**Kick-off memo: solar cable connector pair**

Solar installers need a single-pole connector pair, male and female, to join module cables outdoors. They fit it to the cable on site.

**Volume and cost.** 1,000,000 pairs a year. It is a cheap product, so cost decides most choices.

**Electrical duty**
- 1,000 V DC and 30 A continuous; at most 0.5 W lost per pair.
- The circuit is always opened elsewhere before the pair is parted.
- Mated, at least 14 mm of creepage from live metal to the outside. Unmated, a standard test finger must not touch live metal.

**Environment.** 25 years outdoors, -40 to +85 °C, IP67 when mated and cabled, flame-retardant. Type test to IEC 62852.

**Handling**
- Push together by hand with 50 N at most; hold a 50 N pull on the cables.
- Parting must need a tool.
- The contacts must not touch in any position where the halves cannot lock.
- Mated size at most 21 mm across and 110 mm long; at most 30 g without cable.

**Fixed interfaces**
- Cable: 5.5 to 7.0 mm jacket, 4 to 6 mm² conductor, stripped 8 mm.
- Installers' crimp dies take a closed barrel, 5 mm outside. They also carry a 14 mm open spanner, set to 3 N m.
- The female half must enter a gauge with a 12 mm sleeve, a mouth 9.7 mm wide and 5 mm deep, and an 8.1 mm bore ending 23 mm from the face.
- The male half has a 4 mm pin and must accept a gauge barrel 8.0 mm in diameter and 22.5 mm long, with a root step of 9.2 x 4.5 mm.

**Our shop.** We mould plastic and rubber and form small parts from strip and wire. We run no PPO, and our polycarbonate does not fill walls under 1 mm. Our strip dies cannot roll a stepped tube.

## Design

### What 23 mm of bore has to share

The gauges fix the plug face, so the first problem is length. The bore must hide the pin from a finger, hide the socket behind an insulating tip, and still leave enough overlap for 30 A.

I set the pin tip 11.2 mm behind the face. The female nose is 22.7 mm long, with its live socket 5.0 mm behind the tip. Mated, the overlap is 22.7 - 5.0 - 11.2 = 6.5 mm. The pin's full diameter runs 3.7 mm past the contact point. About 1.0 mm of that can be lost: 0.3 mm at the latch and nearly 0.35 mm at each contact. That leaves about 2.7 mm.

The other load cases are a 50 N pull through latches and contacts, 3 N m on each cable nut, and 30 A through every section.

### Choices weighed

| Question | Chosen | Alternative | Why it loses |
|---|---|---|---|
| Locking the halves | two hooked arms under bridges | screwed coupling ring | opens by hand; one more piece |
| Contact pressure | spring band in a solid tube | slotted copper tube | soft copper relaxes over years at 85 °C |
| Holding the contact | steel retainer | moulded ledge in the bore | a 0.5 mm ledge on a 3 mm radius must stretch 17% off its core |
| Gripping 5.5 to 7.0 mm cable | toothed fingers over a seal | rubber bush alone | a 10 mm bush with a 7.2 mm bore must shorten 31% just to touch a 5.5 mm cable; the pull then rests on rubber friction |
| Sealing the halves | radial O-ring | face gasket | pushes steadily on the latches, and opens with their 0.3 mm play |
| Making the contacts | cold heading | turning from 6 mm bar | the socket keeps about 270 of 790 mm³; the rest is chips |

### Latches that only a tool opens

Two arms leave the female face outside the 12 mm sleeve. Each is 5 mm wide, 10.8 mm long, and tapers from 1.3 to 1.0 mm thick at the hook. The hook bends inward 0.6 mm to pass its ledge. Root strain is about 1.5 x 1.3 x 0.6 / 7.4² = 2.1%. The fork can press it 0.93 mm, for 3.3%; whether dry PA6 bears that at -40 °C must be worked out.

The hooks come to rest under bridges in the male housing. Side windows let a fork in, and bevels on the hooks lead it on. Hook and ledge are undercut, so a pull has an outward share. With friction, this opposes the hook's tendency to tilt inward. At 50 N, each arm's 5 mm² neck carries 25 / 5 = 5 MPa of direct tension, with up to 25 x 1.2 / 0.83 = 36 MPa of bending on top.

The arms are wider than the male half's 4.0 to 4.2 mm side channels. At a quarter turn the halves therefore stop 10.8 mm apart, more than the 6.5 mm overlap, and the contacts stay clear.

### Carrying 30 A across a sliding joint

The socket's thinnest ring, around the spring band, is π(2.7² - 2.3²) = 6.3 mm², or 4.8 A/mm². The solid pin has 12.6 mm². The spring's strips are the tightest: 1.4 mm² in all, or up to 21 A/mm² over a few millimetres.

The band has eight strips, 0.15 mm thick and waisted to 3.75 mm. The pin spreads each by about 0.12 mm, for an estimated 2 N apiece, still to be tested. Beryllium copper keeps that force when warm. At an assumed 0.5 mΩ, the loss is 30² x 0.0005 = 0.45 W.

### A contact that clicks in once

Each crimped contact enters from the rear through nut, claw ring and seal. Its 6 mm collar spreads six steel leaves, which close behind it only when it is home. Six tabs pass the pull into a housing groove 0.2 mm deep. At 50 N the plastic there sees about 50 / 1.8 = 28 MPa. The groove strips off its core at 0.2 / 3.9 = 5.1%.

### Cable grip and the two kinds of seal

The nut runs on an M14 x 1.5 boss. Its 38° cone closes twelve fingers over the last 2 mm or so of travel. The teeth go from 7.8 to about 4.8 mm across, and the fingers squeeze a silicone sleeve onto the jacket. Six keys stop the claw ring turning with the nut. The nut meets the flange on a 5.5 mm jacket and stops about 1 mm short on a 7.0 mm one.

Between the halves sits a bought silicone O-ring, 7 x 1.5 mm, in a groove at the nose's root. The mouth squeezes it about 24%, or 17% on the slack side if the nose lies off centre.

### Thin walls choose the resin

The nose has 0.8 mm under the O-ring groove, and the bridges are 0.9 mm at their middle. Polycarbonate does not fill these here, and there is no PPO. Flame-retardant PA6 remains.

| Piece (count) | Material | Process | What it asks of the shape |
|---|---|---|---|
| Pin housing, socket housing (1 each) | PA6 V0 | injection moulding | windows and pockets open along the mould's pull; drafted bores |
| Gland nut (2) | PA6 V0 | injection moulding, unscrewing core | rim notches hold the nut still |
| Claw ring (2) | PA6 V0 | injection moulding | straight, tapered slots |
| Cable seal (2) | silicone | compression moulding | parting at the step, off the sealing bands |
| Pin contact, socket contact (1 each) | copper ETP, silver plated | cold heading | one collar; hollows open at the ends |
| Contact spring (1) | beryllium copper, silver plated | stamped and rolled | open seam |
| Retainer (2) | stainless spring steel 301 | stamped and rolled | open seam, gentle bends |
| O-ring (1) | silicone | bought | lead-in at the mouth |

At a million pairs, dedicated tools suit every made piece. The female front core can end in a cone that steadies the long rear core of the nose.

### Assembly, in the factory and on the roof

1. Slide the spring band into the socket contact and roll its rim in.
2. Push a retainer into each housing until its tabs snap out.
3. Roll the O-ring into its groove.
4. Seat the seals, push on the claw rings and start the nuts.
5. On site: crimp each contact, click it home, tighten the nut to 3 N m and plug the halves together.

### Check against the brief

| Target | Verdict |
|---|---|
| 21 mm across | Met: 18.8 mm |
| 110 mm mated length | Met: 97.8 mm with nuts home, about 100 mm on 7.0 mm jackets |
| 30 g | Met: about 23 g |
| 14 mm creepage, mated | Met: over 22 mm along the nose, over 20 mm through the gland thread |
| Both gauges, 4 mm pin | Met as drawn: nose 7.9 mm at most, step 9.5 mm, arms 12.3 mm apart; male bore 8.04 mm at its floor. That 0.04 mm over the gauge barrel must be set against moulding tolerance before the core is cut |
| 14 mm spanner, 5 mm crimp dies, 8 mm strip | Sizes met: hexagon 14 mm, barrel 5 mm outside and 8 mm deep; 3 N m on the nut to be tested |
| No contact unless the halves can lock | Met: they stop 10.8 mm apart |
| 5.5 to 7.0 mm jackets, 4 to 6 mm² conductor | Sizes met: cable exit 7.3 mm, crimp bore 3.5 mm (9.6 mm²); seal, grip and crimp to be tested |
| 1,000 V, 30 A, 0.5 W | To be tested; 0.45 W expected |
| Test finger | To be tested; about 2 mm clear of the pin by estimate |
| 50 N push, 50 N pull | To be tested |
| Parting only by tool | To be tested |
| IP67, -40 to +85 °C, 25 years, flame, IEC 62852 | To be tested |
| 1,000,000 a year, low cost | Processes suit the volume; not costed |

These weak spots stay open:
- PA6 takes up water, which softens the latches and the retainer grooves. Ageing decides whether it lasts 25 years; first, the stresses in both must be compared with its wet strength at 85 °C.
- Unmated halves are guarded against fingers only and are not sealed.
- Contacts do not come out unharmed, so a damaged half is cut off.
- Only thread friction keeps the nuts tight. If heat cycles loosen them, they need a ratchet, which isn't in the model yet.
- Fault current crowds into the strips' 1.4 mm², and that heating needs a sum and its own test.

design.py (build123d, millimetres) builds the pieces and their assembly, and ends with product, the parts list, where each made piece names the folder of its shop programs. Its other words: bodies: what moves as one, the first standing still; joins: how the copies of a body hold; joints: a tree, each at 0 in the pose drawn; after: joints that move first; loose: taken away before the rest moves; flexible: thin and springy; stops: copies that meet at the end of a range; followers: pushed along until they touch; order: each copy with the way it comes from, and how far; show: about six seconds of the product at work; set: formed after fitting; comes_out: pulls right out; bends: pressed aside as the other moves; limbs: a latch, tab or flap that bends as part of its piece; yearly: how many are made in a year; spec: the ratings, loads, sizes and flows of such a product; turn: leaves its place by turning; tools: tool points with their payload.

FILE: design.py
"""Photovoltaic connector pair, 1000 V DC, 30 A. Each piece is built along z, the cable's axis."""
from math import radians, tan

from build123d import *


DRAFT, BORE_DRAFT = 1, 0.55
TAPER = tan(radians(BORE_DRAFT))
BLEND, RIM_BLEND, LEAD_IN = 0.3, 0.2, 0.4

# Both housings: z runs from the back of the rear flange to the mating face; the latches lie in XZ.
BODY_R = 9.4
FLANGE, FACE_FALL = 1.8, 0.17  # a flange's outer face falls toward its rim as draft
SLEEVE_R, CORE_R = 6, 6.6  # PV male: sleeve 12
CHANNEL_X, CHANNEL_FLOOR, RIB_X, FIN = 2, 6.1, 3.4, 1.2
POCKET_Z, POCKET_CORNER = FLANGE + 0.1, 0.7
THREAD_D, PITCH, THREAD_DEPTH, BARE_TURNS = 14, 1.5, 0.92, 4  # ISO M14 x 1.5, 6g
PAD_X, PAD = 1.4, (-5.8, -2.8)  # a flat breaks the thread on each side
BOSS, SEAT_R, SEAT_DEPTH = 10, 5, 4  # threaded boss and the seal's seat in it
KEYS, KEY_W, KEY_H, KEY_PLAY = 6, 2.4, 0.8, 0.2  # they centre the claw ring on the boss and keep it from turning
ENTRY_R, ROOM_R, GUIDE_R = 3.9, 3.85, 3.1  # bores for the cable, the retainer and a contact's collar
CATCH_R, CATCH_RAKE, CATCH_PLAY = 4.1, 12, 0.1  # groove for the retainer's tabs
REAR_FLANGE = [(BODY_R, FLANGE), (BODY_R, FACE_FALL), (THREAD_D / 2 + LEAD_IN, 0), (0, 0)]

# Socket housing
GRIP, GRIP_WAIST = 14.3, [(7.5, 6.7), (8.3, 9.9)]
PANEL_X, PANEL, PANEL_DEPTH = 1.6, (2.6, 12.4), 0.2  # sunk in the channel's floor
NOSE, STEP_R, STEP = 22.7, 4.75, (4.1, 5)
NOSE_R, NOSE_TIP_R = 3.95, 3.9
CORD, GROOVE_R, GROOVE_W, GROOVE_Z = 1.5, 3.75, 2.05, GRIP + 2.3  # the mouth squeezes the O-ring by a quarter
NOSE_BORE_R, NOSE_LIP, PIN_HOLE_R = 2.8, 4.8, 2.1  # the lip keeps a finger over 4 from the live socket
ARM, ARM_IN, ARM_OUT, ARM_NECK, ARM_TIP = 10.8, 6.35, 7.65, 1, 7.1
ARM_W = 5  # wider than the channels, so that the halves go together only where they latch
HOOK_Z, HOOK_X, HOOK_LAND = 7.7, 8.35, 0.8
HOOK_BEVEL = 0.9  # on each side, it leads the release fork onto the hook
HOOK_RAKE = 0.15  # hook and ledge are undercut, so that a pull draws them together

# Pin housing
BODY, BODY_WAIST = 40.5, [(8.3, 8.5), (7.5, 16), (8.3, 21.3), (BODY_R, 26.6)]
SCOOP, WINDOW, CORING = (POCKET_Z, 26.4), (27.6, 34.4), (35.4, 39)
CORING_X, CORING_FLOOR, CORING_CORNER = 8.2, 3.7, 1.1
HEAD_CHANNEL_X, HEAD_CHANNEL_Z = 2.1, 36.5  # the channel steps out near the face
BRIDGE_X, BRIDGE_W = 8.65, 6.2
MOUTH_R, MOUTH, BORE_R, BORE = 4.85, 5, 4.05, 23  # PV male: mouth 9.7 x 5, bore 8.1 to 23 deep
RAILS, RAIL_W, FLOOR_R = 6, 0.3, 4.02  # rails keep the drafted bore at 8.1, which stops a finger short of the pin
MOUTH_LEAD = 0.5
PASSAGE_X, PASSAGE_W, RELEASE_X = 5.65, ARM_W + 0.5, 5.4  # latch passages
LEDGE_X, LEDGE_Z = 7.75, BODY - HOOK_Z + HOOK_RAKE + 0.2  # the hooks drop in 0.2 before the faces meet

# Gland: z runs toward the cable.
NUT, BARREL, SHOULDER_R, HEX_AF, HEX_CORNER = 21.5, 17.9, 2, 14, 1.5
FLUTES, FLUTE_R, FLUTE_DEPTH, FLUTE_RAMP, BAND = 12, 2, 0.7, 35, 3.6
NOTCH_R, NOTCH_W, NOTCH_DEPTH = 8.8, 1.4, 0.5  # the mould holds the nut by these while its core unscrews
NUT_THREAD, NUT_BORE_R, CONE_Z, CONE_ANGLE, EXIT_R = 11, 6.15, 16, 38, 3.65
CLAW, CLAW_BASE, CLAW_R, CLAW_BORE_R = 9, 1.5, 6, 4.8
FINGERS, FINGER_ROOT, FINGER_TIP, FINGER_GAP = 12, 0.9, 0.75, 1.1
TOOTH_R, TOOTH = 3.9, 0.9  # behind the seal; the blunt teeth close to 4.8 across and anchor the jacket
PLUG = SEAT_DEPTH + 0.5  # the seal's thick end; the claw ring presses it onto the seat's floor
SEAL, SEAL_Z = PLUG + CLAW - TOOTH - 0.2, SEAT_DEPTH - BOSS
SEAL_BORE_R, SEAL_LIP_R, SEAL_LIP = 4.1, 3.5, 2  # jackets of 5.5 to 7.0 push in; the nut sets the squeeze
PLUG_SQUEEZE, SLEEVE_SQUEEZE = 0.25, 0.1  # of the seal in its seat and in the claw ring

# Contacts: z runs from the tail. Cold-headed, since a die here rolls no stepped tube
TAIL_Z, END_PLAY, PIN_RECESS = 4, 0.2, 11.2
CRIMP, CRIMP_R, WIRE_R = 8, 2.5, 1.75  # one closed barrel for both, IEC 60352-2, 4 to 6 mm2
COLLAR, COLLAR_R, RAMP_END = (9, 10), 3, 11.2  # the only face that the retainer can catch
PIN_R, PIN_ROUND, PIN_STOP_R = 2, 0.8, 2.5  # PV male: pin 4
PIN_END = BODY - PIN_RECESS - TAIL_Z
PARTITION_Z = TAIL_Z + RAMP_END + END_PLAY  # the wall in the pin housing that guides the pin and stops its collar
SOCKET_R, SOCKET_BORE_R = 2.7, 2.3
WELL_Z, DRAIN_R = CRIMP + 1.5, 1  # the socket's floor stops the conductor, and is pierced for the plating bath
SOCKET_END = GRIP + NOSE - NOSE_LIP - TAIL_Z - END_PLAY
LIP, LIP_R, LIP_ROUND = 0.4, 2.08, 0.5  # the rim, rolled in over the contact spring

# Retainer and contact spring: split rings with strips on their lands; a path runs outward and along
LANDS, KINK_R = 8, 1.2
RETAINER_T, RETAINER_R, RETAINER_LAND, RETAINER_RING = 0.2, 3.45, 1.9, 2
RETAINER_LEAF = [(0, RETAINER_RING), (0, 2.4), (CRIMP_R - RETAINER_R, 7)]  # closes behind a contact's collar
RETAINER_TAB = [(0, 0), (0, -0.4), (0.42, -4)]  # springs out into the housing's groove
RETAINER_POST = [(0, RETAINER_RING), (0, 7.4)]  # stands on the housing's shoulder
POSTS = (0, 4)
STRUTS = [n for n in range(LANDS) if n not in POSTS]
RETAINER_STRIPS = [(RETAINER_LEAF, STRUTS), (RETAINER_TAB, STRUTS), (RETAINER_POST, POSTS)]
RETAINER_Z = TAIL_Z + COLLAR[0] - END_PLAY - RETAINER_LEAF[-1][1]
SPRING_T, SPRING_R, SPRING_LAND, SPRING_RING, SPRING_PLAY = 0.15, 2.05, 1.2, 1.6, 0.1
SPRING_LEAF = [(0, SPRING_RING), (0, 2), (-0.18, 7.6), (0.02, 9.1)]
SPRING_STRIPS = [(SPRING_LEAF, range(LANDS))]
SPRING_Z = SOCKET_END - LIP - SPRING_PLAY - SPRING_LEAF[-1][1]

PIN_AT, PIN_ROLL, PIN_GAP, PIN_NUT_TURN = Vector(0, 0, BODY_R), -57, 2.1, -22
SOCKET_AT, SOCKET_ROLL, SOCKET_GAP, SOCKET_NUT_TURN = Vector(-15.8, 39.6, BODY_R), 10, 4.2, 2


def turned(outline):
    """A solid of revolution through (r, z), closed to the axis at both ends."""
    with BuildPart() as solid:
        with BuildSketch(Plane.XZ):
            Polygon((0, outline[0][1]), *outline, (0, outline[-1][1]), align=None)
        revolve(axis=Axis.Z)
    return solid.part


def pockets(x0, x1, z0, z1, floor, corner=POCKET_CORNER):
    """A drafted pocket, sunk along y down to floor, and its mirror images round a housing."""
    top = BODY_R + 0.1
    with BuildPart() as cut:
        with BuildSketch(Plane.XZ.offset(-top)), Locations(((x0 + x1) / 2, (z0 + z1) / 2)):
            RectangleRounded(x1 - x0, z1 - z0, corner)
        extrude(amount=top - floor, taper=DRAFT)
        if floor > 0:
            fillet(cut.edges().group_by(Axis.Y)[0], POCKET_CORNER / 2)
        if x0 > 0:
            mirror(about=Plane.YZ)
        mirror(about=Plane.XZ)
    return cut.part


def threaded_boss():  # threaded all along; only the turns that a loose nut leaves bare are drawn
    r = THREAD_D / 2
    root, flank = r - THREAD_DEPTH, PITCH / 10 + (THREAD_DEPTH + 0.1) * tan(radians(30))
    with BuildPart() as turn:
        with BuildLine():
            Helix(PITCH, PITCH, r)
        with BuildSketch(Plane.XZ):
            Polygon((root, -PITCH / 10), (r + 0.1, -flank), (r + 0.1, flank), (root, PITCH / 10), align=None)
        sweep(is_frenet=True)
    with BuildPart() as boss:
        add(turned([(r - 1, -BOSS), (r, 1 - BOSS), (r, 0)]))
        for n in range(BARE_TURNS):
            add(Pos(0, 0, -n * PITCH) * Rot(0, 0, 180) * turn.part, mode=Mode.SUBTRACT)
        add(pockets(-PAD_X, PAD_X, *PAD, root - 0.1), mode=Mode.SUBTRACT)
    return boss.part


def keys(width, inner_r, outer_r):  # they stand on z = 0
    with BuildPart() as ring:
        with PolarLocations(SEAT_R, KEYS):
            Box(SEAT_R, width, KEY_H, align=(Align.CENTER, Align.CENTER, Align.MIN))
        Cylinder(outer_r, 3 * KEY_H, mode=Mode.INTERSECT)
        Cylinder(inner_r, 3 * KEY_H, mode=Mode.SUBTRACT)
    return ring.part


def rear_bore(front):  # keyways, seal seat, the retainer's groove and shoulder, and the collar's guide
    catch, shoulder = RETAINER_Z + RETAINER_TAB[-1][1] - CATCH_PLAY, RETAINER_Z + RETAINER_POST[-1][1]
    edge, guide = catch - (CATCH_R - ENTRY_R) * tan(radians(CATCH_RAKE)), TAIL_Z + COLLAR[1] + END_PLAY
    with BuildPart() as bore:
        add(turned([(SEAT_R + BLEND, -BOSS), (SEAT_R, 2 * BLEND - BOSS), (SEAT_R - SEAT_DEPTH * TAPER, SEAL_Z),
                    (ENTRY_R + (edge - SEAL_Z) * TAPER, SEAL_Z), (ENTRY_R, edge), (CATCH_R, catch),
                    (ROOM_R, RETAINER_Z), (ROOM_R - (shoulder - RETAINER_Z) * TAPER, shoulder),
                    (GUIDE_R, shoulder), (GUIDE_R - (guide - shoulder) * TAPER, guide), *front]))
        add(Pos(0, 0, -BOSS) * keys(KEY_W + KEY_PLAY, ENTRY_R, THREAD_D / 2))
    return bore.part


def socket_bores():  # from the rear and from the front
    tip, neck = GRIP + NOSE, TAIL_Z + RAMP_END
    lip = tip - NOSE_LIP
    rear = rear_bore([(NOSE_BORE_R + (lip - neck) * TAPER, neck), (NOSE_BORE_R, lip)])
    return rear, turned([(PIN_HOLE_R, lip), (PIN_HOLE_R + NOSE_LIP * TAPER, tip - LEAD_IN), (PIN_HOLE_R + LEAD_IN, tip)])


def pin_bores():  # from the rear, and from the front with the latch passages
    floor, step = BODY - BORE, BODY - MOUTH
    flare = MOUTH / 2 * TAPER
    rear = rear_bore([(COLLAR_R, PARTITION_Z), (PIN_HOLE_R, PARTITION_Z), (PIN_HOLE_R - (floor - PARTITION_Z) * TAPER, floor)])
    with BuildPart() as front:
        add(turned([(FLOOR_R, floor), (FLOOR_R + (step - floor) * TAPER, step), (MOUTH_R - flare, step),
                    (MOUTH_R + flare, BODY - 2 * MOUTH_LEAD), (MOUTH_R + MOUTH_LEAD, BODY)]))
        with BuildSketch(Plane.XY.offset(floor)), PolarLocations(BORE_R, RAILS):
            Rectangle(RAIL_W, RAIL_W, align=(Align.MIN, Align.CENTER))
        extrude(amount=step - floor, mode=Mode.SUBTRACT)
        with BuildSketch(Plane.XY.offset(BODY)), PolarLocations(PASSAGE_X, 2):
            Rectangle(LEDGE_X + HOOK_Z * TAPER - PASSAGE_X, PASSAGE_W, align=(Align.MIN, Align.CENTER))
        extrude(amount=WINDOW[1] - LEAD_IN - BODY, taper=BORE_DRAFT)
    return rear, front.part


def make_socket_housing():
    front, tip = GRIP - FLANGE, GRIP + NOSE
    with BuildPart() as housing:
        with BuildSketch(Plane.XZ) as grip:
            with BuildLine():
                Polyline(*REAR_FLANGE, (0, GRIP), (STEP_R, GRIP), (BODY_R, GRIP - FACE_FALL), (BODY_R, front))
                Spline((BODY_R, FLANGE), *GRIP_WAIST, (BODY_R, front))
            make_face()
            fillet(grip.vertices().group_by(Axis.X)[-1].sort_by(Axis.Y)[::3], BLEND)
        revolve(axis=Axis.Z)
        add(pockets(RIB_X, BODY_R + 1, POCKET_Z, GRIP - POCKET_Z, FIN / 2), mode=Mode.SUBTRACT)
        fillet(housing.edges(Select.NEW), RIM_BLEND)
        add(turned([(CORE_R, FLANGE), (SLEEVE_R, front)]))
        add(pockets(-CHANNEL_X, CHANNEL_X, POCKET_Z, GRIP + 1, CHANNEL_FLOOR), mode=Mode.SUBTRACT)
        fillet(housing.edges(Select.NEW), RIM_BLEND)
        add(pockets(-PANEL_X, PANEL_X, *PANEL, CHANNEL_FLOOR - PANEL_DEPTH), mode=Mode.SUBTRACT)
        add(turned([(STEP_R, GRIP), (STEP_R, GRIP + STEP[0]), (NOSE_R, GRIP + STEP[1]),  # nose
                    (NOSE_TIP_R, tip - BLEND), (NOSE_TIP_R - BLEND, tip)]))
        with BuildSketch(Plane.XZ), Locations((GROOVE_R, GROOVE_Z)):
            RectangleRounded(2 * CORD, GROOVE_W, LEAD_IN, align=(Align.MIN, Align.CENTER))
        revolve(axis=Axis.Z, mode=Mode.SUBTRACT)
        with BuildSketch(Plane.XZ):  # latch arms
            with Locations((0, GRIP)):
                Polygon((ARM_IN - BLEND, -FACE_FALL), (ARM_OUT + BLEND / 2, -FACE_FALL), (ARM_OUT, BLEND),
                        (ARM_OUT, HOOK_Z), (HOOK_X, HOOK_Z - HOOK_RAKE), (HOOK_X, HOOK_Z + HOOK_LAND),
                        (ARM_TIP + RIM_BLEND, ARM), (ARM_TIP, ARM), (ARM_OUT - ARM_NECK, HOOK_Z), (ARM_IN, BLEND), align=None)
            mirror(about=Plane.YZ)
        extrude(amount=ARM_W / 2, both=True)
        with BuildSketch(Plane.XY.offset(GRIP + ARM)):  # bevels of the hooks
            Polygon((ARM_OUT, ARM_W / 2), (HOOK_X, ARM_W / 2 - HOOK_BEVEL), (HOOK_X, ARM_W / 2), align=None)
            mirror(about=Plane.XZ)
            mirror(about=Plane.YZ)
        extrude(amount=ARM / 2, dir=(0, 0, -1), mode=Mode.SUBTRACT)
        add(threaded_boss())
        add(list(socket_bores()), mode=Mode.SUBTRACT)
    return housing.part


def make_pin_housing():
    with BuildPart() as housing:
        with BuildSketch(Plane.XZ) as body:
            with BuildLine():
                Polyline(*REAR_FLANGE, (0, BODY), (BODY_R, BODY), BODY_WAIST[-1])
                Spline((BODY_R, FLANGE), *BODY_WAIST, tangents=[(-0.17, 1), (0, 1)])
            make_face()
            fillet(body.vertices().group_by(Axis.X)[-1].sort_by(Axis.Y)[::3], BLEND)
        revolve(axis=Axis.Z)
        for cut in (pockets(RIB_X, BODY_R + 1, *SCOOP, FIN / 2), pockets(RIB_X, BODY_R + 1, *WINDOW, BRIDGE_W / 2),
                    pockets(RIB_X, CORING_X, *CORING, CORING_FLOOR, CORING_CORNER)):
            add(cut, mode=Mode.SUBTRACT)
            fillet(housing.edges(Select.NEW), RIM_BLEND)
        add(turned([(CORE_R, FLANGE), (SLEEVE_R, SCOOP[1]), (SLEEVE_R, BODY)]))
        add(pockets(-CHANNEL_X, CHANNEL_X, POCKET_Z, BODY + 1, CHANNEL_FLOOR), mode=Mode.SUBTRACT)
        fillet(housing.edges(Select.NEW), RIM_BLEND)
        add(pockets(-HEAD_CHANNEL_X, HEAD_CHANNEL_X, HEAD_CHANNEL_Z, BODY + 1, SLEEVE_R), mode=Mode.SUBTRACT)
        add(pockets(RELEASE_X, BRIDGE_X, *WINDOW, 0), mode=Mode.SUBTRACT)  # the release fork's way under the bridges
        with BuildSketch(Plane.XZ):  # ledges for the hooks
            Polygon((LEDGE_X, LEDGE_Z), (BRIDGE_X, LEDGE_Z + HOOK_RAKE), (BRIDGE_X, CORING[0]), (LEDGE_X, CORING[0]), align=None)
            mirror(about=Plane.YZ)
        extrude(amount=ARM_W / 2, both=True)
        add(threaded_boss())
        add(list(pin_bores()), mode=Mode.SUBTRACT)
    return housing.part


def nut_bore():  # thread, cone and cable exit
    r, throat = THREAD_D / 2, CONE_Z + (NUT_BORE_R - EXIT_R) / tan(radians(CONE_ANGLE))
    return turned([(r + BLEND, 0), (r, BLEND), (r, NUT_THREAD),
                   (NUT_BORE_R + (CONE_Z - NUT_THREAD) * TAPER, NUT_THREAD + LEAD_IN), (NUT_BORE_R, CONE_Z),
                   (EXIT_R, throat), (EXIT_R - (NUT - throat) * TAPER, NUT)])


def make_gland_nut():
    with BuildPart() as flute:
        add(turned([(FLUTE_R, 0), (FLUTE_R + NUT * TAPER, NUT)]))
        split(bisect_by=Plane(origin=(FLUTE_DEPTH - FLUTE_R, 0, BAND), z_dir=(1, 0, tan(radians(FLUTE_RAMP)))))
    with BuildPart() as nut:
        with BuildSketch(Plane.XY.offset(BARREL - 1)):
            RegularPolygon(HEX_AF / 2, 6, major_radius=False)
        extrude(amount=NUT - BARREL + 1, taper=DRAFT)
        fillet(nut.edges().group_by(Axis.Z)[1], HEX_CORNER)
        fillet(nut.edges().group_by(Axis.Z)[-1], BLEND)
        with BuildSketch(Plane.XZ) as barrel:
            Polygon((0, 0), (BODY_R, 0), (BODY_R - BARREL * TAPER, BARREL), (0, BARREL), align=None)
            fillet(barrel.vertices().sort_by(Axis.X)[-2], SHOULDER_R)
            fillet(barrel.vertices().sort_by(Axis.X)[-1], RIM_BLEND)
        revolve(axis=Axis.Z)
        with PolarLocations(BODY_R + FLUTE_R - FLUTE_DEPTH, FLUTES):
            add(flute.part, mode=Mode.SUBTRACT)
        with PolarLocations(NOTCH_R, FLUTES):
            Box(2 * NOTCH_W, NOTCH_W, NOTCH_DEPTH, align=(Align.MAX, Align.CENTER, Align.MIN), mode=Mode.SUBTRACT)
        add(nut_bore(), mode=Mode.SUBTRACT)
    return nut.part


def seal_bore():
    return turned([(SEAL_BORE_R, 0), (SEAL_BORE_R, PLUG), (SEAL_LIP_R, SEAL - 2 * BLEND - SEAL_LIP),
                   (SEAL_LIP_R, SEAL - 2 * BLEND), (SEAL_BORE_R, SEAL)])


def make_cable_seal():
    plug, sleeve = SEAT_R + PLUG_SQUEEZE, CLAW_BORE_R + SLEEVE_SQUEEZE
    with BuildPart() as seal:
        add(turned([(plug - BLEND, 0), (plug, BLEND), (plug, PLUG), (sleeve, PLUG),
                    (sleeve, SEAL - 2 * BLEND), (sleeve - BLEND, SEAL)]))
        add(seal_bore(), mode=Mode.SUBTRACT)
    return seal.part


def claw_bore():
    return turned([(CLAW_BORE_R, 0), (CLAW_BORE_R, CLAW_BASE), (CLAW_BORE_R - (CLAW - TOOTH) * TAPER, CLAW - TOOTH),
                   (TOOTH_R + RIM_BLEND, CLAW - TOOTH), (TOOTH_R, CLAW - TOOTH + RIM_BLEND), (TOOTH_R, CLAW)])


def make_claw_ring():
    with BuildPart() as claw:
        add(turned([(CLAW_R, 0), (CLAW_R - CLAW_BASE * TAPER, CLAW_BASE), (CLAW_BORE_R + FINGER_ROOT, CLAW_BASE),
                    (CLAW_BORE_R + FINGER_TIP, CLAW)]))
        fillet(claw.edges().sort_by(Axis.Z)[-1], BLEND)
        add(claw_bore(), mode=Mode.SUBTRACT)
        with BuildSketch(Plane.XY.offset(CLAW)), PolarLocations(CLAW_BORE_R, FINGERS):
            Rectangle(CLAW_BORE_R, FINGER_GAP)
        extrude(amount=CLAW_BASE - CLAW, taper=BORE_DRAFT, mode=Mode.SUBTRACT)
        add(Pos(0, 0, -KEY_H) * keys(KEY_W, SEAT_R + PLUG_SQUEEZE, CLAW_R))
    return claw.part


def leaf(path, thickness, width):
    """A strip whose middle line runs through path in XZ."""
    with BuildPart() as strip:
        with BuildLine(Plane.XZ):
            FilletPolyline(*path, radius=KINK_R) if len(path) > 2 else Line(*path)
        with BuildSketch(Plane.XY.offset(path[0][1])):
            Rectangle(thickness, width)
        sweep()
    return strip.part


def crown(thickness, inside, land, length, strips):
    """A split ring; strips lists each path with the lands that carry it."""
    angle = 360 / LANDS
    centre, reach = Vector(land / 2 / tan(radians(angle / 2)), -land / 2), Vector(inside, 0)  # of the open corner
    with BuildPart() as ring:
        with BuildSketch() as section:
            RegularPolygon(inside + thickness, LANDS, major_radius=False, rotation=angle / 2)
            fillet(section.vertices(), inside + thickness - centre.X)
            offset(amount=-thickness, mode=Mode.SUBTRACT)
            Polygon(centre, centre + reach.rotate(Axis.Z, -angle), centre + reach, align=None, mode=Mode.SUBTRACT)
        extrude(amount=length)
        for path, lands in strips:
            with Locations([Rot(0, 0, n * angle) * Pos(inside + thickness / 2, 0) for n in lands]):
                add(leaf(path, thickness, land))
    return ring.part


def make_retainer():  # six struts, each a leaf and a tab, carry a pull from the collar to the groove
    return crown(RETAINER_T, RETAINER_R, RETAINER_LAND, RETAINER_RING, RETAINER_STRIPS)


def make_contact_spring():  # the pin spreads its waist of 3.75 and runs 3.7 past it; ring and tips bear on the socket
    return crown(SPRING_T, SPRING_R, SPRING_LAND, SPRING_RING, SPRING_STRIPS)


CRIMP_OUTLINE = [(WIRE_R - BLEND, CRIMP), (WIRE_R, CRIMP - BLEND), (WIRE_R, LEAD_IN), (WIRE_R + BLEND, 0), (CRIMP_R, 0)]
COLLAR_OUTLINE = [(CRIMP_R, COLLAR[0]), (COLLAR_R, COLLAR[0]), (COLLAR_R, COLLAR[1])]
PIN_OUTLINE = [(PIN_STOP_R, RAMP_END), (PIN_R, RAMP_END)]
WELL_OUTLINE = [(SOCKET_BORE_R, SPRING_Z), (PIN_R, SPRING_Z), (PIN_R, WELL_Z + BLEND), (PIN_R - BLEND, WELL_Z)]


def make_pin_contact():
    with BuildPart() as pin:
        add(turned([*CRIMP_OUTLINE, *COLLAR_OUTLINE, *PIN_OUTLINE, (PIN_R, PIN_END)]))
        fillet(pin.edges().sort_by(Axis.Z)[-1], PIN_ROUND)
    return pin.part


def make_socket_contact():  # the contact spring is shut in between the well's step and the lip
    lip = SOCKET_END - LIP
    with BuildPart() as socket:
        add(turned([*CRIMP_OUTLINE, *COLLAR_OUTLINE, (SOCKET_R, RAMP_END), (SOCKET_R, SOCKET_END),
                    (LIP_R, SOCKET_END), (LIP_R, lip), (SOCKET_BORE_R, lip), *WELL_OUTLINE]))
        fillet(socket.edges().group_by(Axis.Z)[-1].sort_by(SortBy.RADIUS)[-1], LIP_ROUND)
        Hole(DRAIN_R)
    return socket.part


def make_o_ring():  # 7 x 1.5, as stretched into its groove
    with BuildPart() as ring:
        Torus(GROOVE_R + CORD / 2, CORD / 2)
    return ring.part


PIN_SIDE = Pos(PIN_AT) * Rot(PIN_ROLL, 0, 180) * Plane.YZ.location
SOCKET_SIDE = Pos(SOCKET_AT) * Rot(SOCKET_ROLL, 0, 0) * Plane.YZ.location
HALVES = [PIN_SIDE, SOCKET_SIDE]
BACK = Rot(180, 0, 0)
CLAW_AT = Pos(0, 0, -BOSS) * BACK

if __name__ == "__main__":
    nut, seal, claw, retainer = make_gland_nut(), make_cable_seal(), make_claw_ring(), make_retainer()
    assembly = Compound(children=[
        PIN_SIDE * make_pin_housing(),  # Pin housing-1
        SOCKET_SIDE * make_socket_housing(),  # Socket housing-1
        PIN_SIDE * Pos(0, 0, TAIL_Z) * make_pin_contact(),  # Pin contact-1
        SOCKET_SIDE * Pos(0, 0, TAIL_Z) * make_socket_contact(),  # Socket contact-1
        SOCKET_SIDE * Pos(0, 0, TAIL_Z + SPRING_Z) * make_contact_spring(),  # Contact spring-1
        SOCKET_SIDE * Pos(0, 0, GROOVE_Z) * make_o_ring(),  # O-ring-1
        *[half * Pos(0, 0, RETAINER_Z) * retainer for half in HALVES],  # Retainer
        *[half * Pos(0, 0, PLUG - BOSS) * BACK * seal for half in HALVES],  # Cable seal
        *[half * CLAW_AT * claw for half in HALVES],  # Claw ring
        PIN_SIDE * Pos(0, 0, -PIN_GAP) * Rot(0, 0, PIN_NUT_TURN) * BACK * nut,  # Gland nut-1
        SOCKET_SIDE * Pos(0, 0, -SOCKET_GAP) * Rot(0, 0, SOCKET_NUT_TURN) * BACK * nut,  # Gland nut-2
    ])

SWING = 180 + PIN_ROLL - SOCKET_ROLL
SWING_AT = [0, SOCKET_AT.Y / 2, BODY_R - SOCKET_AT.Y / 2 / tan(radians(SWING / 2))]
MATED = -BODY - GRIP - SOCKET_AT.X
APART = MATED - NOSE - 3
RELEASE, CLOSED = 7.2, 12.5  # degrees of a latch arm under the fork, and of a claw's finger
GLANDS = [(1, "Pin", PIN_AT, 1, PIN_GAP / PITCH * 360),  # copy, half, place, way to the cable, degrees to tight
          (2, "Socket", SOCKET_AT, -1, SOCKET_GAP / PITCH * 360)]
UNSCREW = (BOSS + 0.5) / PITCH * 360
BOSS_THREAD = {"male": True, "d": THREAD_D, "pitch": PITCH, "from": [0, 0, 0], "to": [0, 0, -BOSS]}
GLAND_THREAD = {"male": False, "d": THREAD_D, "pitch": PITCH, "from": [0, 0, 0], "to": [0, 0, NUT_THREAD]}
RESIN = "PA6 V0"
MOULDED = {"material": RESIN, "finish": "#1c1d22 plastic"}


def latch(name, side):
    root = Plane(SOCKET_SIDE * Pos(side * ARM_TIP, 0, GRIP + BLEND))
    return {"name": name, "of": "Socket housing-1", "at": root.origin, "axis": root.y_dir * -side, "range": [0, RELEASE],
            "box": [[side * ARM_OUT - 2, -ARM_W, GRIP + BLEND], [side * ARM_OUT + 2, ARM_W, GRIP + ARM + 1]]}


def finger(n, k):
    angle, z = (k + 0.5) * 360 / FINGERS, CLAW_BASE + 0.05
    root = Plane(HALVES[n - 1] * CLAW_AT * Rot(0, 0, angle) * Pos(CLAW_BORE_R + FINGER_ROOT / 2, 0, z))
    xs, ys, _ = zip(*[Vector(r, side * (r * tan(radians(180 / FINGERS)) - FINGER_GAP / 2 + 0.05)).rotate(Axis.Z, angle)
                      for r in (TOOTH_R - 0.1, CLAW_BORE_R + FINGER_ROOT + 0.05) for side in (-1, 1)])
    return {"name": f"claw {n} finger {k + 1}", "of": f"Claw ring-{n}", "at": root.origin, "axis": -root.y_dir,
            "range": [0, CLOSED], "box": [[min(xs), min(ys), z], [max(xs), max(ys), CLAW + 1]]}


LIMBS = [(latch("left latch", 1), "Pin housing-1"), (latch("right latch", -1), "Pin housing-1"),  # and what bends each
         *[(finger(n, k), f"Gland nut-{n}") for n in (1, 2) for k in range(FINGERS)]]

product = {
    "name": "PV connector pair",
    "yearly": 1000000,
    "pieces": {
        "Pin housing": {"folder": "pin_housing", **MOULDED, "threads": [BOSS_THREAD]},
        "Socket housing": {"folder": "socket_housing", **MOULDED, "threads": [BOSS_THREAD]},
        "Gland nut": {"folder": "gland_nut", **MOULDED, "threads": [GLAND_THREAD]},
        "Claw ring": {"folder": "claw_ring", **MOULDED},
        "Cable seal": {"folder": "cable_seal", "material": "silicone", "finish": "#d8402a rubber"},
        "Retainer": {"folder": "retainer", "material": "stainless spring steel 301", "finish": "stainless steel", "flexible": True},
        "Pin contact": {"folder": "pin_contact", "material": "copper ETP", "finish": "silver"},
        "Socket contact": {"folder": "socket_contact", "material": "copper ETP", "finish": "silver", "set": True},
        "Contact spring": {"folder": "contact_spring", "material": "beryllium copper", "finish": "silver", "flexible": True},
        "O-ring": {"bought": "ORING 7x1.5", "material": "silicone", "finish": "#d01f2a rubber"},
    },
    "bodies": {
        "pin half": ["Pin housing-1", "Pin contact-1", "Retainer-1", "Cable seal-1", "Claw ring-1"],
        "socket half": ["Socket housing-1", "Socket contact-1", "Contact spring-1", "O-ring-1",
                        "Retainer-2", "Cable seal-2", "Claw ring-2"],
        "pin nut": ["Gland nut-1"],
        "socket nut": ["Gland nut-2"],
    },
    # At each snap the retainer gives; housing and copper stay rigid.
    "joins": [["Socket contact-1", "Contact spring-1", "stake"],
              *[join for n, half, *_ in GLANDS for join in (
                  [f"Retainer-{n}", f"{half} housing-1", "snap"], [f"{half} contact-1", f"Retainer-{n}", "snap"],
                  [f"Cable seal-{n}", f"{half} housing-1", "press"], [f"Claw ring-{n}", f"Cable seal-{n}", "press"])]],
    "joints": [
        # No guide joins the halves: hands carry them together, and only the last straight push is guided
        {"name": "plug", "type": "turn-slide", "on": "pin half", "moves": "socket half", "at": SWING_AT, "axis": [1, 0, 0],
         "range": {"slide": [APART, 0], "turn": [0, SWING]}, "after": {"plug.slide": APART}, "loose": True},
        *[{"name": f"{half.lower()} gland", "type": "screw", "on": f"{half.lower()} half", "moves": f"{half.lower()} nut",
           "at": at, "axis": [-rear, 0, 0], "pitch": PITCH, "range": [tight - UNSCREW, tight], "comes_out": True}
          for n, half, at, rear, tight in GLANDS],
    ],
    # At 3 N m the nut meets the flange on a 5.5 jacket and stops about 1 short on a 7.0; thread friction holds it
    "stops": [{"joint": f"{half.lower()} gland", "at": tight, "between": [f"Gland nut-{n}", f"{half} housing-1"]}
              for n, half, at, rear, tight in GLANDS],
    # Arms and fingers bend along their length, and the fingers close the seal with them
    "limbs": [limb for limb, _ in LIMBS],
    "followers": [{"joint": limb["name"], "between": [limb["name"], other], "toward": -1} for limb, other in LIMBS],
    "bends": [["Contact spring-1", "Pin contact-1"]],
    "order": [
        {"group": "socket", "steps": [{"put": ["Socket contact-1"]}, {"put": ["Contact spring-1"], "from": [1, 0, 0], "travel": 12}]},
        *[step for n, half, at, rear, tight in GLANDS for step in (
            {"put": [f"{half} housing-1"], "from": [0, 0, 1], "travel": 25},
            *[{"put": [f"{piece}-{n}"], "from": [rear, 0, 0], "travel": travel}
              for piece, travel in (("Retainer", 25), ("Cable seal", 25), ("Claw ring", 35), ("Gland nut", 55))])],
        {"put": ["O-ring-1"], "from": [1, 0, 0], "travel": 25},
        {"put": ["Pin contact-1"], "from": [1, 0, 0], "travel": 60},
        {"put": ["@socket"], "from": [-1, 0, 0], "travel": 65},
    ],
    "show": [
        {"move": {f"{half.lower()} gland": tight for n, half, at, rear, tight in GLANDS}, "seconds": 1.5},
        {"move": {"plug.slide": APART}, "seconds": 1},
        {"move": {"plug.turn": SWING}, "seconds": 1},
        {"move": {"plug.slide": MATED - ARM}, "seconds": 1},
        {"move": {"plug.slide": MATED}, "seconds": 1.5},
    ],
    "spec": {"mates": [["Socket housing-1", "PV female"], ["Pin housing-1", "PV male"]],
             # A fork presses both latches at once
             "swap": {"pull": [-1, 0, 0], "grip": "Socket housing-1", "release": "left latch", "live": False, "tools": True},
             "loads": [{"joint": f"{half.lower()} gland", "newton_metres": 3} for n, half, *_ in GLANDS],
             # IP67 holds only when mated and on cables; 0.5 kA only for the 0.1 s that a string fuse takes
             "volts": 1000, "amps": 30, "hz": 0, "ka": 0.5, "bil_kv": 8, "watts_lost": 0.45, "cooling": "AN", "ip": 67, "grams": 23},
}
